**Hand-over note: press shop visit, enclosed robotic laser cutting cell**

The customer presses sheet-steel parts in small batches. They trim them by hand and drill angled holes on a fixture. They want a closed cell in which a robot arm does both with a laser. Other press shops have asked too, so plan for 25 cells a year.

What it must do:
- Take parts up to 600 x 250 mm and 70 mm high, and cut contours within ±0.2 mm.
- Follow pressings whose height varies by ±5 mm.
- Carry 10 kg on an ISO 9409-1-40-4-M6 tool face, so other heads can follow.
- Go back to work without realignment after the head has been knocked against a clamp. They say this will happen weekly.

What it must connect to:
- Their 3 kW fibre laser, 1070 nm, with a QBH plug, and nitrogen at 20 bar.
- A 160 mm extraction duct to EN 1506, coming from above.
- 400 V three-phase, 16 A.

People and place:
- Laser class 1 to EN 60825-1 when shut, with no way in while the beam is on. Operators want to watch from the front and both sides.
- Two people (100 kg each) walk in to change fixtures, through a clear way of at least 750 mm. They lean on open doors.
- Floor space 3.3 x 3.3 m with the doors shut, and 3.7 m of height.
- At most 2,500 kg, the limit of the hall's lifting gear. The floor is uneven.

Cost: we should build it for about €90,000, without laser source, chiller, extractor and controller.

Our side: we are a machine builder with welding, sheet-metal and machining shops. We can hob and harden gears, but we can't grind teeth afterwards. Two fitters and one crane put each cell together.

# The design

## What the pressing asks of the arm

The table top stands 1,000 mm above the floor, with its middle 1,060 mm in front of the arm's turning axis. The farthest corner of a 600 x 250 part is then √(1,185² + 300²) = 1,222 mm away.

The nozzle sits 166 mm ahead of the wrist centre and 255 mm below it. At that corner the wrist centre is √(906² + 199²) = 928 mm from the shoulder. Two 400 mm links would not reach. I take 600 mm for the upper arm and 600 mm for the forearm with an 85 mm offset, which gives 1,206 mm. The rest is for leaning the head.

Other load cases:
- 10 kg held level at full stretch
- two people at the middle of a floor beam
- 300 N against the edge of an open door
- 20 bar under the lower cover glass

## Cabin, arm and hoses: the choices

| Question | Chosen | Rejected, and why |
|---|---|---|
| Where the doors go | Two doors across cut-off front corners, facing the table's ends | A door in an 852 mm side bay. Hinge and lock take 232 mm, which leaves 620 mm |
| How the arm stands | On a welded pedestal in the base | Hung from the roof. The 60 x 30 mm roof tubes would have to become a heavy frame, against both mass and cost |
| Wrist motors | In a row behind the elbow, with three concentric shafts | A motor across the wrist. At 141 mm long it would reach 209 mm to one side; belt and cover reach 92 mm |
| Fibre, gas and water | One 34 mm conduit from a roof balancer | Through the arm. The 36 mm bore in the turning axis is full of motor cables |

The doorway is 1,070 mm wide. With the leaf at 90° it leaves 838 mm at the lock and more elsewhere. A stay under the roof meets a buffer 600 mm from the pivot, so the 300 N lean puts 300 x 990/600 = 495 N on it.

## Six axes, need against supply

Link masses are estimates: upper arm 20 kg, elbow 21, forearm 7, hand 3. At full stretch the shoulder holds (20 x 0.3 + 21 x 0.6 + 7 x 0.95 + 3 x 1.2 + 10 x 1.37) x 9.81 = 417 N m.

| Axis | Need, N m | Motor x ratio, before losses | Rated, N m |
|---|---|---|---|
| A1 turret | acceleration only | 5.7 x 119.7 = 682 | 400 |
| A2 shoulder | 417 | 5.7 x 140 = 798 | 600 |
| A3 elbow | 117 | 2.4 x 120 = 288 | 230 |
| A4 roll | 16, payload at 166 mm | 0.64 x 60.5 = 39 | 28 |
| A5 bend | 16, payload at 166 mm | 0.64 x 60.5 = 39 | 21 |
| A6 flange | 26 in a 100 N knock at the nozzle | 0.64 x 45 = 29 | 18, peak 44 |

A2 and A3 can't give rated torque and top speed together for long: 600 N m at 180°/s is 1.9 kW from a 1.5 kW motor, and 230 N m at 200°/s is 0.8 kW from a 0.75 kW one.

The reducers' main bearings carry the tilting loads, at A5 with a ball bearing opposite. A4's is rated 258 N m. With 10 kg on the beam axis it holds 9.81 x (10 x 0.67 + 7 x 0.25 + 3 x 0.5) = 98 N m at rest. Accelerating the forearm at 1,300°/s², or 22.7 rad/s², adds 22.7 x (10 x 0.77 x 0.67 + 7 x 0.35 x 0.25 + 3 x 0.6 x 0.5) = 151 N m. The controller holds the forearm to that with the full payload. Together that is 249 N m, under a tenth below the rating and on estimated masses, so the limit has to be worked out again with weighed links.

## Gears we can't grind

The spur gears are hobbed in 16MnCr5 and hardened, and only their seats are ground. Each tooth is cut 0.045 module thin to allow for distortion. At A1 the pair's play is 0.18 mm on an 81 mm radius. Through 32.5:1 that is 0.08 mm at the farthest corner. Putting the spur pairs ahead of the reducers is what keeps it so small.

## A head that follows, and survives knocks

A ball-screw slide moves the head ±8.5 mm along the beam, guided by a capacitance reading at the nozzle. Three balls sit in three vees, held by four magnets. A push of about 100 N (estimate) tips the head off, opens a safety switch and leaves it on a lanyard. The vees define its place when it is put back.

The lower cover glass is 6 mm thick over a 25 mm opening. At 2 N/mm² it sees 1.19 x 2 x (12.5/6)² = 10 N/mm², and fused silica breaks at about 50. Pressure windows are usually given a factor of four. The upper glass is 4 mm thick; down here that would see 1.19 x 2 x (12.5/4)² = 23 N/mm², a factor of only two. The lower glass lies in a drawer, so it can be changed without disturbing the lens.

## Keeping light in

Walls have an outer and an inner sheet, both 1.5 mm steel. Windows are 6 mm filter acrylic, held on all four edges. Laps and felts cover the door gaps, and folded traps hide both air openings. Magnetic guard locks, stop buttons, collision switch and zone monitor cut beam, gas and torque.

## Pieces and processes at 25 a year

| Pieces | Material | Process, and what it asks |
|---|---|---|
| Base, frame, doors | S235 | Sawn tube and folded corner posts, welded; 18 mm lug holes take up 4 mm of scatter each way |
| Pedestal | S235 | Welded, stress-relieved, then its pad is milled and drilled |
| Skins, liners, roof | DC01 | Laser, brake; oversize holes |
| Foot, turret | ductile iron | Sand cast, then milled; draft and machining stock |
| Upper arm, elbow, forearm, fork | A356 | Sand cast round cores, then milled |
| Spur gears | 16MnCr5 | Turned, hobbed, hardened |
| Most head blocks | 6061-T6 | Milled |
| Wrist covers | PA12 | Sintered; no mould to pay for |

The cost aim rules out casting dies and moulds. It also favours sand castings over hollowing large blocks. Reducers, frameless motor parts, brakes, encoders, mitre gears, belts, optics and safety switches are bought.

## Cables and hoses

Motor cables rise through the turret's tube, and those of A3 to A6 go on through the hollow upper arm. The conduit slides through a ring at the elbow and is clamped at the flange, so no pull reaches the fibre plug. The festoon of 200 mm radius, the saddle and the balancer above the arm set much of the cabin's height.

## Assembly and service

1. Weld the base with its door steps and the pedestal, set them on six wedge mounts, lay the floor leads and the decks, and bolt down the table.
2. Bolt foot and turret to the pedestal, then add shoulder, elbow unit and head.
3. Lower the welded frame, with its rear wall clad, over the arm with the crane, and bolt it down.
4. Fit windows and the other skins from inside, hang the doors and close the roof.
5. Lay the other cables and the conduit, fill the grease rooms, set the zeros by the marks and test the interlocks.

## Check against the brief

| Target | Verdict |
|---|---|
| Part 600 x 250 x 70 mm | Reach met with the nozzle upright; bevels at the edges to be tested. Cuts outside the table's 150 x 640 mm window need a raised fixture, or the beam marks the table |
| ±0.2 mm contour | To be tested; gear play takes about 0.1 mm (estimate), without the reducers' own lost motion. One arc minute of that at A1 would be 1,222 x 0.00029 = 0.35 mm at the farthest corner, so the limit to order them by has to be worked out first |
| ±5 mm height | Met: ±8.5 mm |
| 10 kg, ISO face | Load met at rest; the 1,300°/s² limit to be tested with several axes moving. ISO face missed at the rim: screws, pin and 25 mm pilot follow the standard, but the rim is 66 mm across, not 50, so tools must centre in the pilot. The heads of the flange's own screws reach in to 47 mm, and where they go when the rim is turned down to 50 mm has to be worked out |
| Head returns after a knock | To be tested |
| Laser, gas, duct, supply | Met: QBH, 3 kW; 20 bar, at 10 N/mm² in the lower cover glass; 160 mm; 4.4 kW of motors, where the supply gives √3 x 400 x 16 = 11.1 kVA |
| Class 1, locked doors | Locks fitted; emission to be tested. How long windows and sheets withstand the 3 kW beam after a fault isn't shown, and has to be worked out to EN 60825-4 before release |
| View from front and sides | Met, through two low panes in the front and two in the front bay of each side wall, which cost some more filter acrylic. The seven large windows start 1,546 mm above the hall floor, so with them alone most operators would need a step at the sides. The low panes end at 1,441 mm. There an eye at 1,600 mm sees the top of the work, at 1,070 mm, from 1,342 x (1,600 - 1,441)/(1,441 - 1,070) = 575 mm off the pane; taller operators stand farther back |
| 750 mm way | Met: 838 mm |
| Two people inside; leaning on doors | Beams under the table met, up to about 40 N/mm² against a yield of 235; floor plate and door steps to be tested, and door stop at 0.5 kN |
| 3.3 x 3.3 m, 3.7 m high | Met: 2,966 x 2,879 mm with levelling screws, terminal box and stop button; 3,280 mm high |
| 2,500 kg | Met by estimate: 2,140 kg |
| Uneven floor | Six adjustable mounts fitted; the customer's floor has to be measured and compared with their travel |
| €90,000 | Not costed, and a priced parts list is needed before release; served by sand castings, tube frame and bought drives |

Trade-offs I accept:
- The deck is 346 mm above the floor, too high for one stride, so each door has a fixed step at 346/2 = 173 mm. It hangs on four brackets welded to the base, so the uneven floor doesn't tilt it. It is 810 mm wide and 260 mm deep, but to stay inside the cut-off corner it narrows to 113 mm at the hinge end.
- The arm can reach the walls, and only the zone monitor keeps the head off them. This hazard stays open until the monitor is set. Its limits stand off the walls by the arm's stopping distance, to be measured at full speed with 10 kg. If that shuts the head out of part of the work, the monitor also caps the speed, and the distance is measured again at the cap.
- The conduit limits A4 and A6 together to half a turn each way.

Open points, not yet in the model that follows:
- Zone limits need a built arm to measure, and hold up the first cut.
- The tool flange's 50 mm rim holds up only its own piece.
- The limit for the reducers' lost motion holds up their order.
- The proof that windows and sheets withstand the beam, and the priced parts list, hold up the release.

design.py (build123d, millimetres) builds the pieces and their assembly, and ends with product, the parts list, where each made piece names the folder of its shop programs. Its other words: bodies: what moves as one, the first standing still; joins: how the copies of a body hold; joints: a tree, each at 0 in the pose drawn; stops: copies that meet at the end of a range; couples: gears, screws, belts and cables; cables: drawn only; order: each copy with the way it comes from, and how far; show: about six seconds of the product at work; yearly: how many are made in a year; spec: the ratings, loads, sizes and flows of such a product; drives: what moves each axis; tools: tool points with their payload; tolerances: datums, sizes and fits that matter, by piece. Part 1 of 7:

FILE: design.py
"""Enclosed robotic laser cutting cell: a six-sided cabin, a six-axis arm and a cutting head with a height slide."""

from bisect import bisect
from collections import namedtuple
from functools import cache
from itertools import accumulate
from math import acos, asin, atan2, copysign, cos, degrees, hypot, pi, radians, sin, sqrt, tan

from build123d import *


# ---------------------------------------------------------------- standards
PITCH = {3: 0.5, 4: 0.7, 5: 0.8, 6: 1, 8: 1.25, 10: 1.5, 12: 1.75, 16: 2}  # ISO 261, coarse
CLEAR = {3: 3.4, 4: 4.5, 5: 5.5, 6: 6.6, 8: 9, 10: 11, 12: 13.5, 16: 17.5}  # ISO 273, medium
HEAD = {3: 5.5, 4: 7, 5: 8.5, 6: 10, 8: 13, 10: 16, 12: 18, 16: 24}  # ISO 4762
WIDE_WASHER = {3: (3.2, 9, 0.8), 10: (10.5, 28, 4)}  # ISO 7093 and DIN 6340
DRILL_POINT = 140
LEAD_IN = 0.5
TIGHT = 0.012  # of ground journals and of the seats of C3 bearings
BONDED = 0.03  # play of a seat that takes retaining compound
DRAFT = 1.5


def play(diameter):
    """Of a pilot in its register; wide ones scatter more."""
    return 0.08 if diameter > 100 else 0.06


def register(pilot):
    return pilot + play(pilot)


# ---------------------------------------------------------------- patterns
def ring(diameter, count, first=0):
    return [(diameter / 2 * cos(a := radians(first + 360 * k / count)), diameter / 2 * sin(a)) for k in range(count)]


def corners(x, y):
    return [(-x / 2, -y / 2), (x / 2, -y / 2), (x / 2, y / 2), (-x / 2, y / 2)]


def spread(length, count):
    return [length * (k / (count - 1) - 0.5) for k in range(count)]


# ---------------------------------------------------------------- cabin: plan and tiers
FRONT_X, REAR_X = -1430, 1455
WIDTH = 2805
CORNER_CUT, CORNER_ANGLE = 955, 35
CORNER_DEPTH = CORNER_CUT * tan(radians(CORNER_ANGLE))
DOOR_WALL = CORNER_CUT / cos(radians(CORNER_ANGLE))
FRONT_WALL = WIDTH - 2 * CORNER_DEPTH
MOUNT, MOUNT_H, FOOT_PLATE_T = 190, 54, 10
MOUNT_HOLES = [(25, 65), (65, 25)]
SKIRT_H, SKIRT_W, SKIRT_WALL, SKIRT_R, SKIRT_PROUD = 282, 100, 4, 10, 7
SKIRT_Z = MOUNT_H + FOOT_PLATE_T
DECK_Z = SKIRT_Z + SKIRT_H
TUBE, TUBE_WALL, TUBE_R = 60, 2.5, 4
LOWER_H, WINDOW_H, HEADER_H = 1080, 1160, 372
RAIL_Z = list(accumulate([DECK_Z + TUBE / 2, LOWER_H + TUBE, WINDOW_H + TUBE, HEADER_H + TUBE]))
POST_H = RAIL_Z[3] + TUBE / 2 - DECK_Z
ROOF_Z, ROOF_T = DECK_Z + POST_H, 2
SIDE_BAY, FRONT_BAY = 852, 1325
BAY_X = [REAR_X - TUBE - SIDE_BAY / 2 - k * (SIDE_BAY + TUBE) for k in range(2)]
MULLION_X = sum(BAY_X) / 2
POST_T, POST_R = 3, 4
POST_FOOT_W = 40
REAR_DEPTH, REAR_FACE = 30, REAR_X - 5
REAR_PITCH = (WIDTH - 3 * TUBE) / 3
REAR_BAY = REAR_PITCH - TUBE

# ---------------------------------------------------------------- cabin: infill, screwed on from inside
SKIN_T, SKIN_R = 1.5, 1.5
LINER_DEPTH, LINER_FLANGE, LINER_INSET = 18, 28, 8
SIDE_LAP, SCREW_ROW, SCREW_MARGIN, SCREW_END = 20, 17, 12, 90
WINDOW_T, WINDOW_HOLE, WINDOW_LAP = 6, 9, 18
BEAD_W, BEAD_H, BEAD_T, BEAD_L, BEAD_PLAY, BEAD_RISE, BEAD_BAR = 12, 9, 2, 1100, 1, 35, (22, 3)
STRIP_T = 3
PANE_W, PANE_H, PANE_PITCH, PANE_DROP, PANE_LAP, PANE_T = 236, 280, 280, 45, 20, WINDOW_T
ROOF_BEAM_H = 30
RIVET_NUT = {5: (7, 12, 4), 10: (13, 21, 8)}  # hole, length and plain part; thin walls take no thread of their own

# ---------------------------------------------------------------- doors in the two angled walls
DOOR_W, DOOR_GAP, HINGE_FACE = 1060, 5, 44
STILE, STILE_WALL, STILE_R, LATCH_DEPTH, DOOR_EDGE, DOOR_LAP = 20, 2, 3, 36, 50, 10
DOOR_BAY = DOOR_W - 2 * STILE
LATCH_FACE = DOOR_WALL - HINGE_FACE - DOOR_W - 2 * DOOR_GAP
LINTEL_T = 15
PIVOT_D, PIVOT_L, PIVOT_END, PIVOT_DEPTH, BUSH_D, BUSH_FLANGE, BUSH_RIM = 16, 68, 70, 25, 20, 3, 28
PIVOT_SEAT, PIVOT_JOURNAL = PIVOT_D + 0.04, PIVOT_D - 0.05  # tight in the rail, and running in the bush's H7 bore
DOOR_SHIM, DOOR_PLAY = 2, 0.5  # shims take up the welded frame's scatter
DOOR_Z = (DECK_Z + BUSH_FLANGE, ROOF_Z - LINTEL_T - BUSH_FLANGE - DOOR_SHIM - DOOR_PLAY)
DOOR_RAIL_Z = [DOOR_Z[0] + DOOR_EDGE / 2, RAIL_Z[1], RAIL_Z[2], DOOR_Z[1] - DOOR_EDGE / 2]
DOOR_SWING = 90
STOP_W, STOP_T, STOP_LAP = 30, 6, 6
CHECK_L, CHECK_W, CHECK_T, CHECK_END, DOOR_BUFFER = 50, 40, 16, 10, (30, 40, 8, 14)
STAY_REACH, STAY_T, STAY_BAR, STAY_ROOT, STAY_PITCH = 600, 12, 25, 365, 70
LAP_T, LAP_RISE, LAP_ROOM = 3, 1, 3
SILL_H, HEAD_LAP_H, HEAD_LAP_DROP, SILL_T, FELT_W, FELT_DEPTH = 15, 25, 10, 5, 14, 49
LOCK_U, LOCK_PITCH, LOCK_SEAT, LOCK_GAP = 473, 36, 15, 0.5
TARGET_L, TARGET_W, TARGET_T, TARGET_PITCH, TARGET_BAR = 80, 24, 8, 60, (8, 12)
STEP_Z, STEP_W, STEP_D, STEP_T, STEP_CUT, STEP_BRACKET, STEP_SPREAD = DECK_Z / 2, 810, 260, 6, 195, (150, 93, 6), 680

# ---------------------------------------------------------------- base, pedestal and table
BEAM, BEAM_WALL, BEAM_R = 100, 5, 8
BEAM_X, FRONT_BEAM_X, STUB_Y = (-100, 360, 860, 1200), -800, 400
LEDGE, LEDGE_T, SHORT_LEDGE, LONG_LEDGE = 40, 4, 140, BEAM_X[2] - BEAM_X[1] - BEAM
LEDGES = {"Short ledge": [(1, 702), (5, -702), (2, -440), (4, 440), (2, -290), (4, 290)], "Long ledge": [(2, 240), (4, -240), (3, 0)]}  # base tube and place along it
DECK_T, DECK_GAP, DECK_SEAM, DECK_HOLE, DECK_LUG_HOLE = 5, 1, -120, 7, 13
DECK_SCREW_Y, FRONT_SCREW_Y = (-1000, -450, 450, 1000), (-750, 0, 750)
LUG_L, LUG_W, LUG_T, LUG_HOLE, LUG_BORE = 100, 60, 10, 75, 18  # the bore takes up 4 mm of the weldments' scatter each way
ROBOT_X = 610
ROBOT_PLATE, ROBOT_PLATE_T, COLUMN_D, COLUMN_WALL, COLUMN_H, CAP_PLATE, CAP_PLATE_T, CABLE_HOLE = 500, 30, 273, 8, 212, 360, 25, 120
ROBOT_Z = DECK_Z - DECK_T + ROBOT_PLATE_T + COLUMN_H + CAP_PLATE_T
FOOT_BOLTS, FOOT_DOWEL, FOOT_DOWEL_Y, PIN_SHANK = 280, 12, 158, 10
TABLE_X, TABLE_L, TABLE_W, TABLE_H, TABLE_T = -450, 900, 520, 654, 12
TABLE_WINDOW, TABLE_GRID = (150, 640), 100
RUNNER, RUNNER_T, RUNNER_Z = 40, 4, 330
TRAY_L, TRAY_W, TRAY_H, TRAY_T = 720, 390, 90, 3
WORK_L, WORK_W, WORK_CROWN, WORK_H = 600, 250, 130, 70
CLAMP_L, CLAMP_W, CLAMP_H, CLAMP_X = 70, 30, 16, 140
DUCT_D, DUCT_H, DUCT_AT, INLET_AT = 159.3, 80, (-700, 500), (1030, -750)  # EN 1506 male end for a 160 duct
AIR_HOLE, TRAP_L, TRAP_W, TRAP_H, TRAP_FLANGE, TRAP_T = 157, 460, 250, 50, 25, 2
LAMP_AT, LAMP_PITCH = (100, -300), 560
SERVICE_AT, SERVICE_L, SERVICE_W, SERVICE_T = (1025, 330), 360, 140, 3
ENTRY, ENTRY_HOLE, ENTRY_LINES = (104, 140, 18), (72, 100), (12, 22)  # for the two trunks
TERMINAL_Y, TERMINAL_BOX, TERMINAL_PITCH = 700, (160, 120, 60), 180
BULKHEAD_H, BULKHEAD_L, CLIP_EYE, STUD_LUG = 24, 22, 6, (14, 3)
STOP_BUTTON_Z, STOP_BUTTON_PITCH, LINK_HOLE, RELEASE_U = 1300, 90, 10, 560

# ---------------------------------------------------------------- arm: links and pose; each link's x points back from the tool
SHOULDER_OUT, SHOULDER_UP, UPPER_ARM = 150, 450, 600
OFFSET, FOREARM, HAND = 85, 600, 90
POSE = {"A1": -3, "A2": -8, "A3": -16, "A5": 8}
RANGE = {"A1": (-170, 170), "A2": (-90, 150), "A3": (-85, 150), "A4": (-180, 180), "A5": (-125, 125), "A6": (-360, 360)}

# ---------------------------------------------------------------- servo motors: flanges 60, 80 and 130 to JIS C 4210 practice, keys to DIN 6885
BEARINGS = {"698": (8, 19, 6), "6000": (10, 26, 8), "6001": (12, 28, 8), "6002": (15, 32, 9), "6003": (17, 35, 10), "6004": (20, 42, 12),
            "6205": (25, 52, 15), "6802": (15, 24, 5), "6805": (25, 37, 7), "6811": (55, 72, 9)}
Servo = namedtuple("Servo", "name size pilot circle bolt stator rotor stack coil front seal rear end end_l key key_l brake brake_l cap_l tie tie_at tie_l")
WRIST_SERVO = Servo("Wrist", 60, 50, 70, 4, 48, 27, 40, 8, "6001", 22, "6000", 11, 30, 4, 14, 44, 24, 29, 3, (26, 14), 140)
ELBOW_SERVO = Servo("Elbow", 80, 70, 90, 5, 66, 40, 55, 10, "6004", 35, "6002", 19, 35, 6, 20, 60, 28, 31, 4, (34, 20), 170)
BASE_SERVO = Servo("Base", 130, 110, 145, 8, 112, 64, 55, 14, "6205", 42, "6003", 19, 45, 6, 28, 96, 36, 31, 5, (58, 32), 190)
SPIGOT, SEAL_W, AIR_GAP, WINDING_GAP, WAVE_ROOM = 3, 6, 0.4, 6, 1.5
ENCODER_D, ENCODER_L, ENCODER_EARS, ENCODER_STUB, ENCODER_HUB, ENCODER_SET, CAP_WALL = 30, 18, 36, 6, 12, 6, 4
SOCKET, SOCKET_H, ANGLED_RISE, ANGLED_REACH = 12, 9, 8, 22  # IEC 61076-2, M12 x 1; power is M-coded and signals are A-coded, so neither plug fits the other's socket
PLUG_BODY = {"Motor socket": 16, "Signal socket": 14, "Coaxial socket": 13}
POWER_SOCKET, POWER_STUD, POWER_SOCKET_H = 20, 7, 32  # M23 on an M20 x 1 stud, for the two large motors

# ---------------------------------------------------------------- reducers: z runs from the mounting face to the output face
Reducer = namedtuple("Reducer", "flange flange_t pilot pilot_l nose nose_l core out length circle bolt bolts out_circle out_bolt out_bolts out_first sleeve back hollow")
A1_REDUCER = Reducer(222, 24, 182, 10, 182, 50, 150, 150, 58, 202, 10, 8, 120, 10, 8, 22.5, 70, 16, 44)
A2_REDUCER = Reducer(190, 24, 156, 10, 156, 50, 130, 130, 58, 174, 8, 8, 100, 10, 8, 22.5, 36, 30, 0)
A3_REDUCER = Reducer(140, 20, 113, 10, 113, 44, 94, 94, 52, 127, 6, 8, 66, 10, 6, 0, 34, 156, 0)
A4_REDUCER = Reducer(110, 10, 88, 26, 91, 16, 84, 84, 23, 100, 4, 8, 74, 6, 4, 45, 38, 32, 25)
A5_REDUCER = Reducer(79, 8, 40, 5, 63, 26, 48, 48, 30, 71, 4, 6, 27, 5, 6, 0, 11, 6, 0)
A6_REDUCER = Reducer(79, 8, 40, 5, 62, 21, 48, 62, 30, 71, 4, 6, 54, 4, 6, 30, 11, 19, 0)
RECESS = 3
OUTPUT_PIN, OUTPUT_PIN_BORE, OUTPUT_PIN_L = 10, 6, 24  # two spring pins key the upper arm to each of its reducers
WITNESS = (2, 3)
TOOLING_HOLE = 6.6  # screws hold the castings on the mill by these

# ---------------------------------------------------------------- foot and turret
FOOT_PLATE, FOOT_T, FOOT_D, FOOT_H, FOOT_WALL, FOOT_LID = 340, 22, 280, 150, 10, 22
PORT_X, PORT_Z, PORT_W, PORT_H, PORT_LAP, PORT_T = 172, 70, 164, 68, 17, 8
HOOD, HOOD_FLANGE, HOOD_HOLE, HOOD_SCREWS = (43, 73, 85), (93, 4), (35, 60), corners(32, 83)  # heavy-duty connector, size 10B
A1_STOP_R, A1_BUFFER_D, A1_BUFFER_H, A1_PIN_D, A1_PIN_L = 155, 28, 40, 20, 40
STOP_STUD, STOP_STUD_L, STOP_THREAD = 16, 22, 24  # of the stop pin and all three buffers
TURRET_Z, TURRET_R, TURRET_TOP, GEAR_ROOM, GEAR_ROOM_TOP = FOOT_H - RECESS + A1_REDUCER.length, 118, 258, 174, 243
A1_MODULE, A1_PINION, A1_WHEEL, A1_FACE = 2, 22, 81, 18
A1_MOTOR_X = A1_MODULE * (A1_PINION + A1_WHEEL) / 2
A1_WHEEL_CIRCLE = 57
CHEEK_Y, CHEEK_R = (-96, -56), 104
CABLE_TUBE_D, CABLE_TUBE_TIP, CABLE_TUBE_BORE, CABLE_TUBE_L, CABLE_TUBE_FLANGE = 42, 40, 36, 120, 49
SEAL_LEAD_IN = (37.8, 3)  # diameter at the tube's end and length
FOOT_SEAL, NIPPLE_AT, OUTLET_Z = 62, (0, 55), 228
A2_STOP, A3_STOP, A3_STOP_ANGLE, ARM_BUFFER_D, ARM_BUFFER_H = 135, 118, 28, 28, 45

# ---------------------------------------------------------------- upper arm: x along it, z outward from its inner face
ARM_Y, ARM_T, ARM_PARTING, ARM_WALL = -107, 84, 55, 7
SHOULDER_HUB, ELBOW_HUB, HUB_RECESS, HUB_WELL = 224, 188, 140, 119
ARM_SEAT, HUB_SCREW_Z, HUB_LEDGE, HUB_COVER_T, HUB_COVER_CIRCLE = 47, 63, 74, 3, 129
HUB_DISH, HUB_WEB = 36, (52, 58)
ARM_ROWS = [(30, -98, 98, 3, 79, 4, ARM_PARTING), (120, -93, 93, 3, 79, 4, ARM_PARTING), (300, -76, 76, 6, 76, 3.5, ARM_PARTING),
            (440, -79, 79, 5, 77, 3.5, ARM_PARTING), (570, -86, 86, 3, 79, 4, ARM_PARTING)]
ARM_ROOM, ARM_PORTS, ARM_PORT = (122, 495), (190, 420), (76, 56)
GROMMET_Z, GROMMET_HOLES = (3, 13.5), [(q - 12, p) for q in (-5.5, 5.5) for p in spread(33, 4)]
CLIMBING = {(axis, line): 5 if line else 8 if axis == "A3" else 6 for line in (0, 1) for axis in ("A3", "A4", "A5", "A6")}  # diameters of power and encoder cables

# ---------------------------------------------------------------- elbow: from the A3 axis
ELBOW_FRONT, ELBOW_REAR, ELBOW_Y, ELBOW_HUB_R, MOTOR_PLATE_T = -104, 74, (-102, 60), 72, 10
ELBOW_ROWS = [(-112, -61, 61, 24, 146, 2, OFFSET), (-72, -61, 61, 24, 146, 2.2, OFFSET), (-36, -80, 82, 38, 146, 3.2, OFFSET),
              (0, -100, 102, 42, 146, (5, 6), OFFSET), (82, -100, 102, 42, 146, (5, 6), OFFSET)]
HATCH_Z, HATCH_W, HATCH_H, HATCH_LAP, HATCH_T = -14, 52, 40, 13, 8
STOP_BOSS = 20
FOREARM_SEAT = -111
A4_SEAT = FOREARM_SEAT + A4_REDUCER.length
A4_MODULE, A4_PINION, A4_WHEEL, A4_FACE, A4_WHEEL_X = 1.5, 38, 46, 12, 4
MOTOR_PITCH = A4_MODULE * (A4_PINION + A4_WHEEL) / 2
MOTOR_X = ELBOW_REAR + MOTOR_PLATE_T
BULKHEAD_X, QUILL_D, QUILL_BORE, HUB_END, A5_WHEEL_X = (-10, 1), 25, 18, 70, 27
PINION_END, PINION_PIN_D, PINION_PIN_DEPTH = 78, 10, 14
LOOP_PLUG, LOOP_SHIFT = (177, 8), 16
PLATE_SCREWS, PLATE_DOWELS, PLATE_DOWEL_HOLE = [(-56, 131), (56, 131), (-79, 50.5), (79, 50.5)], [(-80, 124), (28, 136)], 5.03
GREASE_IN, GREASE_OUT, SCREW_PLUG = (0, 121.5), (0, 48.5), 8  # the plugs are DIN 906 M8 x 1, as long as they are thick
COUPLING_D, CLAMP_SCREW_AT, CLAMP_SLIT, ELBOW_TOP = 26, (46.5, 8), 1, ELBOW_ROWS[-1][4]  # a plugged hole over the coupling lets the key reach its screw

# ---------------------------------------------------------------- forearm and wrist: from the wrist centre
TUBE_FRONT, TUBE_REAR, FOREARM_D, FOREARM_WALL, TUBE_FLANGE, TUBE_FLANGE_T = 255, FOREARM + FOREARM_SEAT, 59, 6, (92, 90), 12
POINTER_X, POINTER_L, POINTER_DEPTH = TUBE_REAR - 5, 26, 8
TUBE_CONES, TUBE_SPIGOT, TUBE_NOSE = (269, 290, 421, 475), 40, 245
WRIST_R, WRIST_END, FORK_IN, FORK_OUT, FORK_THROAT, WRIST_WALL = 45, 228, 49, 60, 92, 8
COVER_H, COVER_WALL, COVER_EDGE, COVER_SCREWS = 32, 3, 16, [(x, z) for x in (56, 165) for z in (-35, 35)]
A5_APEX, A6_APEX = 192, 139
MITRE_MODULE, MITRE_TEETH, MITRE_FACE, MITRE_BACK, MITRE_SET = 1.5, 20, 6.5, 30, 25
SHAFT_D, SHAFT_FLAT, SHAFT_TIP, TUBE_SHAFT_D, TUBE_SHAFT_BORE, TUBE_FLAT = 8, 0.5, 12, 16, 11, 0.5
CARTRIDGE_PILOT, CARTRIDGE_SEAT, CARTRIDGE_LIP, CARTRIDGE_CIRCLE, PULLEY_Y = 36, 48, (60.5, 64.5), 47, 74
BELT_PITCH, BELT_W, BELT_T, PULLEY_W = 3, 9, 1.2, 12  # HTD 3M
ROLLER_X, ROLLER_Y, ROLLER_Z, ROLLER_D, ECCENTRIC, POST_SEAT = 75, {1: 10.7, -1: 13.5}, (15, 26), 24, 2.5, 21.5
RETAINER_D, GEAR_SHIM = 20, (8.1, 11, 0.5)
FORK_PORTS, HAND_PORT_X = {1: A6_APEX - 12, -1: A5_APEX + 12}, -10  # grease goes in at the top, and the old comes out underneath
HAND_R, HAND_FACE, COLLAR_D, COLLAR_END, CAP_D, CAP_END = 40, -49, 96, -64, 90, -84
TOOL_CIRCLE, TOOL_PILOT, TOOL_BOSS, TOOL_RIM = 40, 25, 66, 78  # ISO 9409-1-40-4-M6

# ---------------------------------------------------------------- cutting head: from the tool flange, the beam along -z
SLIDE_W, SLIDE_H, ADAPTER_T, SLIDE_BACK, SLIDE_FRONT, SLIDE_FLOOR, SLIDE_POCKET = 110, 100, 11, -15, -45, -20, (89, 74)
STROKE, WIPER, WIPER_T = 8.5, (104, 88), 1.5
MAGNET_D, MAGNET_T, MAGNET_GAP, KEEPER_T, MAGNETS, KEEPER_SCREWS = 25, 7, 0.2, 3, [(-41, 36), (41, 36), (-14, -36), (14, -36)], corners(100, 36)
BALL_D, BALL_SHANK, VEE_D, VEE_T, BALLS = 8, (5, 8), 12, 7, [(0, 41), (-47, -41), (47, -41)]
SWITCH, SWITCH_SCREW, SWITCH_WAY, LANYARD_Y, LANYARD_L = (30, 10, 6), (-8, 0), (5, 3), 34, 25
RAIL_YS, RAIL_L, RAIL_HOLES, RAIL_TOP, BLOCK_L, BLOCK_THREAD = spread(54, 2), 68, spread(50, 3), -33, 45.4, 3.5  # two MGN12 rails, each with an MGN12H block
RAIL_W, BLOCK_W, CARRIAGE_W, CARRIAGE_BACK, SHOULDER_H, BODY_PINS, BODY_PIN_HOLE = 12, 27, 86, -38, 2.5, [(-10, 24), (10, -24)], 4.02
SPINDLE_X, SPINDLE_LEAD, LIFT_MOTOR_D, LIFT_MOTOR_L, LIFT_EARS, LIFT_PILOT = -30, 2, 22, 78, 34, 24
NUT_D, NUT_FLANGE, NUT_PITCH, NUT_LUG, NUT_WAY_W = 12, (23, 15, 4), 18, (4, 16.5), 27
BEAM_AT, BODY_X, BODY_W, BODY_Z, BEAM_BORE = -76, (-107, -49), 54, (-49, 33), 26
PERISCOPE_Z, PERISCOPE_D, PERISCOPE_BORE, VIEW_X = -3, 36, 20, -122
BEAM_WAY, VIEW_WAY, BEAM_STOP, MIRRORS = 27, 18, 14, {"Dichroic mirror": (45, 32), "Camera mirror": (36, 25)}  # only the stop is narrower than the lenses' cone
WATER_WAY, WATER_END, WATER_PORTS, WATER_FITTING_H = (19, -41), -55, (-94, -58), 14
BODY_LIP, BODY_SEAM, FOCUS_TOP_W = (7, 15), (24, 3, 1), 52
BODY_SCREWS = [(y, PERISCOPE_Z + z) for y, z in corners(41, 40)]
MIRROR_BOX_FRONT, MIRROR_BOX_R = -149, 30
OPTIC_BLOCK, COLLIMATOR_TOP, SOCKET_T, FOCUS_BOTTOM = 46, 88, 10, -74
COLLIMATOR_SCREWS, FOCUS_SCREWS, FOCUS_PINS = corners(34, 34), corners(39, 20), ring(39, 2)
LENS_D, LENS_T, LENS_RING, RING_T, GLASS_T, GAS_GLASS_T = 28, 4, 30, 4, 4, 6  # the lower glass bears 20 bar of cutting gas
LENS_DEPTH, COLLIMATOR_F, SILICA = RING_T + 2 + LENS_T, 79, 1.45
CELL_D, CELL_THREAD, CELL_TRAVEL, CELL_SHOULDER, CELL_TOP = 36, 32, 1.5, 56, 70  # its travel moves the focus 9.6 mm up or down
CELL_PLAY, CELL_RELIEF, CELL_KEY, CELL_KEYS = 0.06, CELL_THREAD - 1.6, (2.5, 2.5), 8
CELL_Z, CELL_GROOVE, CELL_KEY_Z, CELL_WINDOW = BODY_Z[1] + CELL_TRAVEL, (33.5, 51.5, 2), 46.5, (28, 8, 11)
CELL_SEAL, GLASS_SEAL, SQUEEZE = (33.5, 1.5), (25, 1.5), 0.8  # O-rings, and the share of the cord that is left
DRAWER_SEAL, SEAL_FREE, RAMP_ANGLE, RAMP_DROP, MOUTH_DROP = (23, 29, 2), 2.3, 30, 1.2, 0.6  # the seal's bore, outside and fitted height, and its free height
DRAWER_W, DRAWER_BACK, DRAWER_SLOT, DRAWER_PLAY, DRAWER_FRONT = 32, -17, 10, 0.2, 5
PLUG_D, PLUG_TOP, PLUG_SPIGOT, RECEIVER_D, RECEIVER_TOP = 18, 173, 15.5, 24, 148  # QBH, without its interlock contacts
FIBRE_END = CELL_Z + LENS_DEPTH + COLLIMATOR_F - (LENS_T + 1) / SILICA + GLASS_T * (1 - 1 / SILICA)  # in the collimating lens' focus, seen through the cover glass
RECEIVER_FOOT, RECEIVER_LOCK, BAYONET_DEPTH, BAYONET_PIN, BAYONET_D = (30, 2.5), 44, 6, 3, 20
PIPE_X, PIPE_D, PIPES = -16, 5, [(4, -30), (-4, -42)]  # water in and out: side and lower end
PLUG_SHIFT, CENTRING_Z, SOCKET_SEAT = 0.5, 6, 4.5  # three screws and a plunger shift the receiver to centre the beam in the nozzle
CAMERA_Z, CAMERA, CAMERA_LENS_D, CAMERA_TAPER, CAMERA_COVER = 87, (46, 40, 50), 18, (9, 12), 14
NOZZLE_FLANGE_T, NOZZLE_TUBE_D, NOZZLE_TUBE_BORE, NOZZLE_TUBE_END, INSULATOR_L, NOZZLE_L = 14, 24, 18, -220, 20, 15
NOZZLE_Z = NOZZLE_TUBE_END - INSULATOR_L - NOZZLE_L
BRACKET_T, BRACKET_W, BRACKET_PATH, BRACKET_SCREWS = 8, 8, [(-16, -66), (-132, -66), (-173, -81)], [(BEAM_AT + x, -61) for x in (-7, 7)]
SENSOR_BOX, SENSOR_Z, SENSOR_WALL, SENSOR_SCREWS = (54, 70, 20), -1, 3, [(-21, -29), (21, 29)]
SENSOR_BOARD, SENSOR_POSTS, BOARD_T, POST_L = (44, 46), [(-17, 18), (17, -18)], 1.6, 10
SENSOR_PLUGS, BACKUP_PLUGS, SENSOR_LID = [(-12, -16), (12, 17)], [(-24, -5), (20, -5)], 5
BACKUP_BOARD, BACKUP_AT, BACKUP_POSTS = (66, 60), 42, corners(56, 50)
CELL_AT, CELL_PEGS = (-26, 10), [(2.75, 6), (49.25, -6)]  # Keystone 2460 holder for an AA cell

# ---------------------------------------------------------------- dress pack: it hangs from the roof, slides through a ring on the elbow and is clamped at the flange
CONDUIT_D, LINE_RING, HOSE_R, HOSE_Y = 34, 17, 200, 220
HOSE_X, BALANCER_Y, BALANCER_D, BALANCER_H, CORD_L, SADDLE_DROP, FESTOON_Z = 575, 500, 130, 150, 2000, 70, 2200
ROOF_HOLE, HANGER, HANGER_SCREWS, HOSE_FLANGE_H = 44, (60, 100, 12), [(0, y) for y in spread(76, 2)], 50
HOLDER_RISE, HOLDER_D, HOLDER_L, GUIDE_BORE, GUIDE_X, HOSE_CLAMP_X = 28, 52, 30, 38, -152, 45
STRAP_W, STRAP_T, STRAP_R, STRAP_PITCH, STRAP_END, BOOM_FOOT, BOOM_KNEES, EAR_Y = 50, 6, 9, 32, 10, (-33, 64), (34, 90), 64


# ================================================================ features
def seat(origin, normal, x=None):
    """A working plane whose z points out of the metal."""
    normal = Vector(normal)
    return Plane(origin, x_dir=x or ((0, 1, 0) if abs(normal.X) > 0.9 else (1, 0, 0)), z_dir=normal)


def top(z):
    return seat((0, 0, z), (0, 0, 1))


def bottom(z):
    return seat((0, 0, z), (0, 0, -1))


def outline(points, plane=Plane.XY):
    """A sketch through corners (x, y); a third number rounds the corner, or chamfers it if negative."""
    with BuildSketch(plane) as sketch:
        Polygon(*[p[:2] for p in points], align=None)
        for x, y, size in (p for p in points if len(p) > 2 and p[2]):
            corner = sketch.vertices().sort_by_distance((x, y))[0]
            fillet(corner, size) if size > 0 else chamfer(corner, -size)
    return sketch.sketch


def prism(points, plane, length, mode=Mode.ADD, taper=0):
    extrude(outline(points, plane), length, dir=plane.z_dir, taper=taper, mode=mode)


def oblong(x0, x1, y0, y1, radius=0):
    return [(x0, y0, radius), (x1, y0, radius), (x1, y1, radius), (x0, y1, radius)]


def block(x0, x1, y0, y1, z0, z1, radius=0, mode=Mode.ADD):
    prism(oblong(x0, x1, y0, y1, radius), top(z0), z1 - z0, mode)


def lathe(profile, plane=Plane.XY, mode=Mode.ADD):
    """Revolves corners (diameter, z) about the plane's normal."""
    half = outline([(d / 2, *rest) for d, *rest in profile], Plane(plane.origin, plane.x_dir, -plane.y_dir))
    revolve(half, Axis(plane.origin, plane.z_dir), mode=mode)


def disc(diameter, z0, z1, bore=0, plane=Plane.XY, mode=Mode.ADD):
    lathe([(bore, z0), (diameter, z0), (diameter, z1), (bore, z1)], plane, mode)


def holes(plane, points, *steps, lead=0, point=False, above=0):
    """Stepped holes into the plane: steps are (diameter, depth), widest first."""
    mouth = steps[0][0] / 2
    edge, level = [(0, above), (mouth + lead, above), (mouth + lead, 0)], -lead
    for diameter, depth in steps:
        edge += [(diameter / 2, level), (diameter / 2, -depth)]
        level = -depth
    edge.append((0, level - point * steps[-1][0] / 2 / tan(radians(DRILL_POINT / 2))))
    drill = Solid.revolve(Face(Wire.make_polygon([(r, 0, z) for r, z in dict.fromkeys(edge)])), 360, Axis.Z)
    with Locations(*[plane.location * Pos(x, y) for x, y in points]):
        add(drill, mode=Mode.SUBTRACT)


def tapped(plane, points, size, depth, pitch=None):
    """Blind threads, drilled two and a half pitches deeper."""
    pitch = pitch or PITCH[size]
    holes(plane, points, (size, depth), (size - pitch, depth + 2.5 * pitch), point=True)


def reamed(plane, points, size, depth):
    """Blind pin holes, drilled 2 mm deeper."""
    holes(plane, points, (size, depth), (reamer_drill(size), depth + 2), point=True)


def reamer_drill(size):
    return round(size - 0.25, 1)


def cleared(plane, points, size, depth, sunk=0, above=0):
    """Clearance holes for cap screws, counterbored by sunk."""
    holes(plane, points, *[(round(HEAD[size] + 1), sunk)] * bool(sunk), (CLEAR[size], depth), above=above)


def plug_holes(plane, points, depth):
    """Threads for screw plugs, drilled on into the room behind."""
    holes(plane, points, (SCREW_PLUG, min(depth, SCREW_PLUG + 2)), *[(SCREW_PLUG - 1, depth)] * (depth > SCREW_PLUG + 2), above=1)


def bored(plane, *steps, at=(0, 0)):
    """A seat with its lead-in."""
    holes(plane, [at], *steps, lead=LEAD_IN)


def witness(plane, at):
    """A zero mark. Two of them across a joint, set in line, find the motor's turn, and its absolute encoder the rest"""
    holes(plane, [at], WITNESS)


def folded(points, thickness, radius, plane):
    """The section of a folded sheet that lies left of the line through the points."""
    path = [Vector(p) for p in points]
    ways = [(b - a).normalized() for a, b in zip(path, path[1:])]
    sides = [Vector(-w.Y, w.X) for w in ways]
    near, far = [], []
    for p, a, b in zip(path, sides[:1] + sides, sides + sides[-1:]):
        turn, q = a.cross(b).Z, p + (a + b) * (thickness / (1 + a.dot(b)))
        bent = abs(turn) > 1e-6
        near.append((p.X, p.Y, bent * (radius + thickness * (turn > 0))))
        far.append((q.X, q.Y, bent * (radius + thickness * (turn < 0))))
    return outline(near + far[::-1], plane)


def box_tube(length, w, h, wall, radius, start=0, end=0):
    """Tube along x, w across y and h across z; start and end are mitres seen along z."""
    with BuildSketch(Plane.YZ) as section:
        RectangleRounded(w, h, radius)
        RectangleRounded(w - 2 * wall, h - 2 * wall, radius - wall, mode=Mode.SUBTRACT)
    extrude(section.sketch, length / 2 + w * bool(start or end), both=True)
    if start or end:
        a, b = w * tan(radians(start)), w * tan(radians(end))
        prism([(-length / 2 - a, -w), (length / 2 - b, -w), (length / 2 + b, w), (-length / 2 + a, w)], top(-h), 2 * h, Mode.INTERSECT)


def angle_bar(length, w, h, wall):
    """An angle along x with its corner on the axis, w along y and h along z."""
    with BuildPart() as angle:
        extrude(outline([(0, 0), (w, 0), (w, wall), (wall, wall), (wall, h), (0, h)], Plane.YZ), length / 2, both=True)
    return angle.part


def flat_bar(length, w, thickness):
    with BuildPart() as bar:
        block(-length / 2, length / 2, -w / 2, w / 2, 0, thickness)
    return bar.part


# ================================================================ standard parts
def make_cap_screw(size, length):
    with BuildPart() as screw:
        lathe([(0, -length), (size, -length, -min(0.6, 0.12 * size)), (size, 0), (HEAD[size], 0), (HEAD[size], size, -0.1 * size), (0, size)])
        prism(ring(0.5 * HEAD[size], 6), top(0.45 * size), size, Mode.SUBTRACT)
    return screw.part


def make_button_screw(size, length):
    with BuildPart() as screw:
        lathe([(0, -length), (size, -length, -min(0.6, 0.12 * size)), (size, 0), (1.9 * size, 0), (1.9 * size, 0.1 * size), (0.8 * size, 0.55 * size), (0, 0.55 * size)])
        prism(ring(0.7 * size, 6), top(0.2 * size), size, Mode.SUBTRACT)
    return screw.part


def make_countersunk_screw(size, length):
    with BuildPart() as screw:
        lathe([(0, -length), (size, -length, -min(0.6, 0.12 * size)), (size, -0.62 * size), (2.24 * size, 0), (0, 0)])
        prism(ring(0.77 * size, 6), top(-0.4 * size), size, Mode.SUBTRACT)
    return screw.part


def make_set_screw(size, length):
    with BuildPart() as screw:
        lathe([(0, -length), (size, -length, -0.12 * size), (size, 0), (0, 0)])
        prism(ring(0.58 * size, 6), top(-0.4 * length), size, Mode.SUBTRACT)
    return screw.part


def make_dowel(size, length):
    with BuildPart() as pin:
        lathe([(0, 0), (size, 0, -0.6), (size, length, -0.6), (0, length)])
    return pin.part


def make_washer(bore, outside, thickness):
    with BuildPart() as washer:
        disc(outside, 0, thickness, bore)
    return washer.part


def make_o_ring(bore, cord):
    with BuildPart() as seal:
        Torus((bore + cord) / 2, cord / 2)
    return seal.part


def make_spring_pin():
    """It is 10.5 across when free, and is drawn as it sits in its drilled holes."""
    with BuildPart() as pin:
        lathe([(OUTPUT_PIN_BORE, 0), (OUTPUT_PIN, 0, -1), (OUTPUT_PIN, OUTPUT_PIN_L, -1), (OUTPUT_PIN_BORE, OUTPUT_PIN_L)])
        block(0, OUTPUT_PIN, -0.5, 0.5, 0, OUTPUT_PIN_L, mode=Mode.SUBTRACT)
    return pin.part


def make_buffer(diameter, height, size, stud):
    with BuildPart() as buffer:
        lathe([(0, -stud), (size, -stud, -0.6), (size, 0), (diameter, 0), (diameter, height, 3), (0, height)])
    return buffer.part


# ================================================================ lofted bodies
def oval(x, y0, y1, z0, z1, above, below, mid):
    """The outline across x, widest at height mid; the powers say how full its halves are, and both lean in by the draft."""
    y, half, edges = (y0 + y1) / 2, (y1 - y0) / 2, []
    for high, power in ((z1 - mid, above), (z0 - mid, below)):
        lean = tan(radians(DRAFT)) * abs(high)
        turns = [k * pi / 400 for k in range(401)]
        rise = [abs(sin(t)) ** (2 / power) if 0 < k < 400 else 0 for k, t in enumerate(turns)]
        fine = [Vector(x, y + (half - lean * r) * copysign(abs(cos(t)) ** (2 / power), cos(t)), mid + high * r) for t, r in zip(turns, rise)]
        run = [0, *accumulate((b - a).length for a, b in zip(fine, fine[1:]))]
        spots = [(bisect(run, s := run[-1] * k / 12) - 1, s) for k in range(1, 12)]
        points = [fine[0], *(fine[i] + (fine[i + 1] - fine[i]) * ((s - run[i]) / (run[i + 1] - run[i])) for i, s in spots), fine[-1]]
        ways = [Vector(0, -lean, way * high).normalized() * (run[-1] / 12) for way in (1, -1)]
        edges.append(Edge.make_spline(points, ways, parameters=list(range(13)), scale=False))
    return Wire(edges)


def lofted(rows, wall=0, count=16):
    """A smooth solid along x through rows (x, y0, y1, z0, z1, fullness, widest height), or the room inside its wall."""
    flat = [(x, y0 + wall, y1 - wall, z0 + wall, z1 - wall, *(n if isinstance(n, tuple) else (n, n)), mid) for x, y0, y1, z0, z1, n, mid in rows]
    rates = [[(v - u) / (b[0] - a[0]) for u, v in zip(a, b)] for a, b in zip(flat, flat[1:])]
    slopes = [rates[0], *([2 * p * q / (p + q) if p * q > 0 else 0 for p, q in zip(a, b)] for a, b in zip(rates, rates[1:])), rates[-1]]
    sections = []
    for i in range(count):
        x = flat[0][0] + (flat[-1][0] - flat[0][0]) * i / (count - 1)
        k = min(bisect([r[0] for r in flat], x), len(flat) - 1) - 1
        t = (x - flat[k][0]) / (h := flat[k + 1][0] - flat[k][0])
        sections.append(oval(*[(1 + 2 * t) * (1 - t) ** 2 * a + t * (1 - t) ** 2 * h * p + t * t * (3 - 2 * t) * b + t * t * (t - 1) * h * q
                               for a, b, p, q in zip(flat[k], flat[k + 1], slopes[k], slopes[k + 1])]))
    return Solid.make_loft(sections)


def lean(height, angle=DRAFT):
    return abs(height) * tan(radians(angle))


def keel(a, b, low, parting, high, angle=1):
    """A section from a to b at the parting that narrows both ways by the draft."""
    down, up = lean(parting - low, angle), lean(high - parting, angle)
    return [(a, parting), (a + down, low), (b - down, low), (b, parting), (b - up, high), (a + up, high)]


def flank(y, way):
    """The plane across y that looks that way; its x is the link's x."""
    return seat((0, y, 0), (0, way, 0))


def butt(x, way):
    """The plane across x that looks that way; its x is the link's y."""
    return seat((x, 0, 0), (way, 0, 0))


def on(plane, points):
    """Link coordinates (x, z) on a flank or (y, z) on a butt, in the plane's own."""
    return [(u, v * plane.y_dir.Z) for u, v in points]


def about(plane, u, v):
    return plane.shift_origin(plane.from_local_coords(on(plane, [(u, v)])[0]))


def loop(wheels, plane=Plane.XY):
    """The outline of a band that runs counter-clockwise round wheels (x, y, radius); one of negative radius lies outside it."""
    pairs = list(zip(wheels, wheels[1:] + wheels[:1]))
    ways = [atan2(b[1] - a[1], b[0] - a[0]) + asin((a[2] - b[2]) / hypot(b[0] - a[0], b[1] - a[1])) for a, b in pairs]
    rim = lambda wheel, way: (wheel[0] + wheel[2] * sin(way), wheel[1] - wheel[2] * cos(way))
    with BuildSketch(plane) as sketch:
        with BuildLine():
            for (a, b), way, onward in zip(pairs, ways, ways[1:] + ways[:1]):
                Line(rim(a, way), rim(b, way))
                ThreePointArc(rim(b, way), rim(b, way + (onward - way) % copysign(2 * pi, b[2]) / 2), rim(b, onward))
        make_face()
    return sketch.sketch


# ================================================================ teeth
PRESSURE_ANGLE, BACKLASH, MITRE_BACKLASH = 20, 0.045, 0.025  # in modules, off each gear; all pairs together leave 0.1 mm at the nozzle over the table
# A spur pair's centres may close by 0.18 mm, and A1's by 0.25; its registers, their play and the quench take 0.16 and 0.23 at worst.


def half_tooth(radius, module, teeth, backlash=BACKLASH):
    """Half the angle that an involute tooth fills at that radius."""
    base, involute = module * teeth / 2 * cos(radians(PRESSURE_ANGLE)), lambda a: tan(a) - a
    return (pi / 2 - backlash) / teeth + involute(radians(PRESSURE_ANGLE)) - involute(acos(min(1, base / radius)))


def spur(module, teeth, plane):
    """A wheel's outline, with a gap on x. The flanks are left as hobbed, without the gear grinder's pass after hardening"""
    root, tip = module * (teeth / 2 - 1.25), module * (teeth / 2 + 1)
    low = max(root, module * teeth / 2 * cos(radians(PRESSURE_ANGLE)))
    at = lambda r, k, hand: (r * cos(a := 2 * pi * (k + 0.5) / teeth + hand * half_tooth(r, module, teeth)), r * sin(a))
    edges = []
    for k in range(teeth):
        edges += [Edge.make_three_point_arc(*[at(r, k, hand) for r in (root, (low + tip) / 2, tip)]) for hand in (-1, 1)]
        edges += [Edge.make_three_point_arc(at(tip, k, -1), at(tip, k, 0), at(tip, k, 1)),
                  Edge.make_three_point_arc(at(root, k, 1), at(root, k + 0.5, 0), at(root, k + 1, -1))]
    return plane * Face(Wire(edges))


def keyway(shaft, key, z0, z1):
    """A hub's keyway on x, to DIN 6885."""
    block(0, keyway_top(shaft, key), -key / 2, key / 2, z0, z1, mode=Mode.SUBTRACT)


def keyway_top(shaft, key):
    return shaft / 2 + 0.45 * key + 0.1


def flat(diameter, depth, z0, z1):
    block(diameter / 2 - depth, diameter, -diameter, diameter, z0, z1, mode=Mode.SUBTRACT)


def radial(radius, z, way=1):
    return seat((way * radius, 0, z), (way, 0, 0))


def pocket(bearing):
    """Diameter and depth of the seat that holds a bearing's outer ring fast."""
    return BEARINGS[bearing][1] - TIGHT, BEARINGS[bearing][2]


def ring_shoulder(bearing):
    """The outside of a bearing's inner ring."""
    bore, outside, _ = BEARINGS[bearing]
    return bore + 0.32 * (outside - bore)


def make_inner_ring(bearing):
    bore, _, width = BEARINGS[bearing]
    with BuildPart() as race:
        lathe([(bore, 0, -0.3), (ring_shoulder(bearing), 0), (ring_shoulder(bearing), width), (bore, width, -0.3)])
    return race.part


def make_outer_ring(bearing):
    _, outside, width = BEARINGS[bearing]
    with BuildPart() as race:
        lathe([(ring_shoulder(bearing) + 0.5, 0), (outside, 0, -0.3), (outside, width, -0.3), (ring_shoulder(bearing) + 0.5, width)])
    return race.part


# ================================================================ base
def plan(inset=0, proud=0):
    """The six corners, counter-clockwise from the near rear one; the front and angled walls stand proud."""
    y, front = WIDTH / 2 - inset, FRONT_X + inset - proud
    slope, shift = tan(radians(CORNER_ANGLE)), (inset - proud) / cos(radians(CORNER_ANGLE))
    edge = lambda x: FRONT_WALL / 2 + (x - FRONT_X) * slope - shift
    knee = front + (y - edge(front)) / slope
    return [(REAR_X - inset, -y), (REAR_X - inset, y), (knee, y), (front, edge(front)), (front, -edge(front)), (knee, -y)]


SKIRT_LINE, DECK_LINE = plan(SKIRT_W / 2, SKIRT_PROUD), plan(SKIRT_W, SKIRT_PROUD)
SKIRT_MITRES = [45, 45, CORNER_ANGLE / 2, 45 - CORNER_ANGLE / 2, 45 - CORNER_ANGLE / 2, CORNER_ANGLE / 2]
BEAM_L = WIDTH - 2 * SKIRT_W
LUG_Y, LUG_X = WIDTH / 2 - TUBE - LUG_HOLE, FRONT_X + TUBE + LUG_HOLE
STUB_L = FRONT_BEAM_X - BEAM / 2 - DECK_LINE[3][0]
STUB_X = FRONT_BEAM_X - BEAM / 2 - STUB_L / 2
FRONT_BEAM_L = 2 * (DECK_LINE[3][1] + (FRONT_BEAM_X - DECK_LINE[3][0]) * tan(radians(CORNER_ANGLE)))


def wall_plane(x, y, inward):
    """A wall's frame: x along it, y up, z into the cell, from the floor under its outer face."""
    normal = Vector(cos(radians(inward)), sin(radians(inward)))
    return Plane((x, y, 0), Vector(0, 0, 1).cross(normal), normal).location


def door_plane(side):
    reach = HINGE_FACE + DOOR_GAP + DOOR_W / 2
    x, y = FRONT_X + CORNER_CUT - reach * cos(radians(CORNER_ANGLE)), WIDTH / 2 - reach * sin(radians(CORNER_ANGLE))
    return wall_plane(x, side * y, -side * (90 - CORNER_ANGLE))


def door_point(side, along, depth):
    """A spot in plan, so far from the door's middle toward its pivot and so far behind its face."""
    spot = (door_plane(side) * Pos(side * along, 0, depth)).position
    return spot.X, spot.Y

PIVOT_U = DOOR_W / 2 - PIVOT_END


def skirt_sizes(k):
    """Length on the centre line and both mitres of the base tube that starts at corner k."""
    (x0, y0), (x1, y1) = SKIRT_LINE[k], SKIRT_LINE[(k + 1) % 6]
    return hypot(x1 - x0, y1 - y0), SKIRT_MITRES[k], -SKIRT_MITRES[(k + 1) % 6]


def skirt_place(k):
    (x0, y0), (x1, y1) = SKIRT_LINE[k], SKIRT_LINE[(k + 1) % 6]
    return Pos((x0 + x1) / 2, (y0 + y1) / 2, SKIRT_Z + SKIRT_H / 2) * Rot(0, 0, degrees(atan2(y1 - y0, x1 - x0)))


def skirt(k, door=0, name=None):
    length, start, end = skirt_sizes(k)
    with BuildPart() as tube:
        box_tube(length, SKIRT_W, SKIRT_H, SKIRT_WALL, SKIRT_R, start, end)
        if door:
            at = (skirt_place(k).inverse() * Pos(*door_point(door, PIVOT_U, PIVOT_DEPTH))).position
            holes(top(SKIRT_H / 2), [(at.X, at.Y)], (BUSH_D, SKIRT_WALL))
        nut_holes(name, SKIRT_WALL)
    return tube.part


def make_rear_skirt():
    return skirt(0, name="Rear skirt")


def make_side_skirt():
    return skirt(1)


def make_far_door_skirt():
    return skirt(2, 1)


def make_front_skirt():
    return skirt(3)


def make_near_door_skirt():
    return skirt(4, -1)


def make_foot_plate():
    with BuildPart() as plate:
        block(-MOUNT / 2, MOUNT / 2, -MOUNT / 2, MOUNT / 2, 0, FOOT_PLATE_T, 2)
        cleared(top(FOOT_PLATE_T), MOUNT_HOLES, 12, FOOT_PLATE_T)
    return plate.part


def make_wedge_mount():
    """Its height is set by the hexagon on the side that faces the front of the cell."""
    with BuildPart() as mount:
        block(-MOUNT / 2, MOUNT / 2, -MOUNT / 2, MOUNT / 2, 0, MOUNT_H, 2)
        prism(ring(26, 6), seat((-MOUNT / 2, 0, MOUNT_H / 2 + 8), (-1, 0, 0)), 14)
        holes(top(MOUNT_H), MOUNT_THREADS, (12, 24))
    return mount.part


MOUNT_THREADS = [(a * x, b * y) for x, y in MOUNT_HOLES for a, b in corners(2, 2)]


def make_cross_beam():
    with BuildPart() as beam:
        box_tube(BEAM_L, BEAM, BEAM, BEAM_WALL, BEAM_R)
        holes(top(BEAM / 2), [(y, 0) for y in DECK_SCREW_Y], (5, BEAM_WALL))
        nut_holes("Cross beam", BEAM_WALL)
    return beam.part


def make_front_beam():
    with BuildPart() as beam:
        box_tube(FRONT_BEAM_L, BEAM, BEAM, BEAM_WALL, BEAM_R, CORNER_ANGLE, -CORNER_ANGLE)
        holes(top(BEAM / 2), [(y, 0) for y in FRONT_SCREW_Y], (5, BEAM_WALL))
    return beam.part


def make_stub_beam():
    with BuildPart() as beam:
        box_tube(STUB_L, BEAM, BEAM, BEAM_WALL, BEAM_R)
        nut_holes("Stub beam", BEAM_WALL)
    return beam.part


def make_table_beam():
    """It carries two legs of the table, and ties them to the robot's frame."""
    with BuildPart() as beam:
        box_tube(BEAM_X[0] - FRONT_BEAM_X - BEAM, BEAM, BEAM, BEAM_WALL, BEAM_R)
        nut_holes("Table beam", BEAM_WALL)
    return beam.part


def make_short_ledge():
    """Ledges carry the deck's edge at the doorways, and close the slot round the robot plate."""
    return angle_bar(SHORT_LEDGE, LEDGE, LEDGE, LEDGE_T)


def make_long_ledge():
    return angle_bar(LONG_LEDGE, LEDGE, LEDGE, LEDGE_T)


def make_step_tread():
    """Its cut corner keeps it behind the line of the cabin's side; x runs to the door's pivot and y out from the base."""
    half = STEP_W / 2
    with BuildPart() as tread:
        prism([(-half, 0), (half, 0), (half, STEP_D - (half - STEP_CUT) * tan(radians(CORNER_ANGLE)), 10), (STEP_CUT, STEP_D, 10), (-half, STEP_D, 10)], Plane.XY, STEP_T)
    return tread.part


def make_step_bracket():
    """It ends above the base's lower edge, so that a key still reaches the wedge mounts; x runs out from the base and y up."""
    length, high, thickness = STEP_BRACKET
    with BuildPart() as bracket:
        prism([(0, -high), (15, -high), (length, -20), (length, 0), (0, 0)], Plane.XY, thickness)
    return bracket.part


def make_robot_plate():
    with BuildPart() as plate:
        block(-ROBOT_PLATE / 2, ROBOT_PLATE / 2, -ROBOT_PLATE / 2, ROBOT_PLATE / 2, 0, ROBOT_PLATE_T, 20)
        holes(top(ROBOT_PLATE_T), [(0, 0)], (CABLE_HOLE, ROBOT_PLATE_T))
    return plate.part


def make_pedestal_column():
    with BuildPart() as column:
        disc(COLUMN_D, 0, COLUMN_H, COLUMN_D - 2 * COLUMN_WALL)
    return column.part


def make_pedestal_cap():
    """The robot's pad: it is milled flat, and its holes are cut, when the pedestal has been welded."""
    with BuildPart() as plate:
        block(-CAP_PLATE / 2, CAP_PLATE / 2, -CAP_PLATE / 2, CAP_PLATE / 2, 0, CAP_PLATE_T, 30)
        holes(top(CAP_PLATE_T), [(0, 0)], (CABLE_HOLE, CAP_PLATE_T))
        holes(top(CAP_PLATE_T), corners(FOOT_BOLTS, FOOT_BOLTS), (16, CAP_PLATE_T))
        for y, size in ((-FOOT_DOWEL_Y, FOOT_DOWEL), (FOOT_DOWEL_Y, PIN_SHANK)):
            holes(top(CAP_PLATE_T), [(0, y)], (size, CAP_PLATE_T))
    return plate.part


REAR_DECK_SCREWS = [(x, y) for x in BEAM_X for y in DECK_SCREW_Y]
FRONT_DECK_SCREWS = [(FRONT_BEAM_X, y) for y in FRONT_SCREW_Y]
SIDE_LUGS = [(x, side * LUG_Y) for x in BEAM_X for side in (-1, 1)]
FRONT_LUGS = [(LUG_X, -STUB_Y), (LUG_X, STUB_Y)]
LEGS = [(TABLE_X + x, y) for x, y in corners(TABLE_W - TUBE, TABLE_L - TUBE)]
TABLE_BOLTS = [(x + copysign(TUBE / 2 + LUG_HOLE, TABLE_X - x), y) for x, y in LEGS]
WALL_SOCKETS = [(MULLION_X + x, WIDTH / 2 - SKIRT_W - 40) for x in (-15, 25, 65)]
ROBOT_EARTH, TABLE_EARTH = (ROBOT_X + 325, 215), (LEGS[2][0], LEGS[2][1] - 110)
LOCK_SOCKETS = [door_point(side, 50 - DOOR_W / 2, 135) for side in (-1, 1)]
SERVICE_SCREWS = corners(SERVICE_W - 16, SERVICE_L - 16)


def make_rear_deck():
    edge, half = plan(SKIRT_W + DECK_GAP, SKIRT_PROUD), ROBOT_PLATE / 2 + 10
    x, y = SERVICE_AT
    with BuildPart() as deck:
        block(DECK_SEAM, edge[0][0], edge[0][1], edge[1][1], 0, DECK_T, 3)
        block(ROBOT_X - half, ROBOT_X + half, -half, half, 0, DECK_T, 30, Mode.SUBTRACT)
        block(x - SERVICE_W / 2 + 16, x + SERVICE_W / 2 - 16, y - SERVICE_L / 2 + 16, y + SERVICE_L / 2 - 16, 0, DECK_T, 8, Mode.SUBTRACT)
        holes(top(DECK_T), REAR_DECK_SCREWS, (DECK_HOLE, DECK_T))
        holes(top(DECK_T), SIDE_LUGS, (DECK_LUG_HOLE, DECK_T))
        holes(top(DECK_T), [(x + u, y + v) for u, v in SERVICE_SCREWS], (5, DECK_T))
        holes(top(DECK_T), [*WALL_SOCKETS, ROBOT_EARTH], (20, DECK_T))
        holes(top(DECK_T), [INLET_AT], (AIR_HOLE, DECK_T))
    return deck.part


def make_front_deck():
    edge = plan(SKIRT_W + DECK_GAP, SKIRT_PROUD)
    with BuildPart() as deck:
        prism([(*p, 3) for p in [(DECK_SEAM - DECK_GAP, edge[0][1]), (DECK_SEAM - DECK_GAP, edge[1][1]), *edge[2:]]], Plane.XY, DECK_T)
        holes(top(DECK_T), FRONT_DECK_SCREWS, (DECK_HOLE, DECK_T))
        holes(top(DECK_T), FRONT_LUGS + TABLE_BOLTS, (DECK_LUG_HOLE, DECK_T))
        holes(top(DECK_T), [*LOCK_SOCKETS, TABLE_EARTH], (20, DECK_T))
    return deck.part


SERVICE_HOLES = [(x, 0) for x in spread(36, 2)]
ENTRY_SCREWS, TERMINAL_SCREWS = corners(ENTRY[0] - 16, ENTRY[1] - 16), [(x, 0) for x in spread(TERMINAL_PITCH, 2)]


def make_service_plate():
    with BuildPart() as plate:
        block(-SERVICE_W / 2, SERVICE_W / 2, -SERVICE_L / 2, SERVICE_L / 2, 0, SERVICE_T, 6)
        cleared(top(SERVICE_T), SERVICE_SCREWS, 5, SERVICE_T)
        block(-ENTRY_HOLE[0] / 2, ENTRY_HOLE[0] / 2, -ENTRY_HOLE[1] / 2, ENTRY_HOLE[1] / 2, 0, SERVICE_T, 4, Mode.SUBTRACT)
        holes(top(SERVICE_T), ENTRY_SCREWS, (5, SERVICE_T))
    return plate.part


def make_entry_frame():
    """It is closed round the lines from above, after they have been drawn through the plate with their plugs on."""
    w, length, h = ENTRY
    with BuildPart() as frame:
        block(-w / 2, w / 2, -length / 2, length / 2, 0, h, 6)
        cleared(top(h), ENTRY_SCREWS, 5, h, 3)
        for at, diameter in zip(SERVICE_HOLES, ENTRY_LINES):
            holes(top(h), [at], (diameter, h))
    return frame.part


def make_terminal_box():
    """The cabin's leads enter it from below, and the controller's cable is wired to it from outside the cell."""
    w, h, d = TERMINAL_BOX
    with BuildPart() as box:
        block(-w / 2, w / 2, -h / 2, h / 2, 0, d, 6)
        block(-TERMINAL_PITCH / 2 - 9, TERMINAL_PITCH / 2 + 9, -12, 12, 0, 3, 4)
        cleared(top(3), TERMINAL_SCREWS, 5, 3)
    return box.part


def make_bulkhead():
    with BuildPart() as socket:
        lathe([(0, -BULKHEAD_L), (18, -BULKHEAD_L, -1), (18, -8), (20, -8), (20, 0), (24, 0), (24, BULKHEAD_H, 4), (0, BULKHEAD_H)])
        prism(ring(30, 6), top(0), 5)
        holes(top(BULKHEAD_H), [(0, 0)], (6, BULKHEAD_H + BULKHEAD_L))
    return socket.part


def make_rivet_nut(size):
    """Without its thin rim and the bulge that setting raises behind the wall"""
    hole, length, plain = RIVET_NUT[size]
    with BuildPart() as nut:
        lathe([(size + 0.4, 0), (hole, 0), (hole, -length), (size, -length), (size, -plain), (size + 0.4, -plain)])
    return nut.part


def make_earth_stud():
    """A weld stud with its nut and the ring lug of the lead, which leaves along x."""
    reach, level = STUD_LUG
    with BuildPart() as stud:
        lathe([(0, 0), (12, 0), (12, 4), (6, 4), (6, 14, -0.6), (0, 14)])
        prism(ring(11.5, 6), top(4), 5)
        block(0, reach, -2.5, 2.5, level - 2, level + 2)
    return stud.part


def make_cable_clip():
    with BuildPart() as clip:
        block(-8, 8, -12, 12, 0, 2, 2)
        disc(9.5, -5, 5, 6.2, about(flank(0, 1), 0, CLIP_EYE))
    return clip.part


def make_lug():
    with BuildPart() as lug:
        prism([(0, -LUG_W / 2), (LUG_L, -LUG_W / 2, 10), (LUG_L, LUG_W / 2, 10), (0, LUG_W / 2)], Plane.XY, LUG_T)
        holes(top(LUG_T), [(LUG_HOLE, 0)], (LUG_BORE, LUG_T))
    return lug.part


# ================================================================ wall frames
def screw_xs(bay, count=3):
    return spread(bay - 2 * SCREW_END, count)


ROOF_SCREW_END = 150
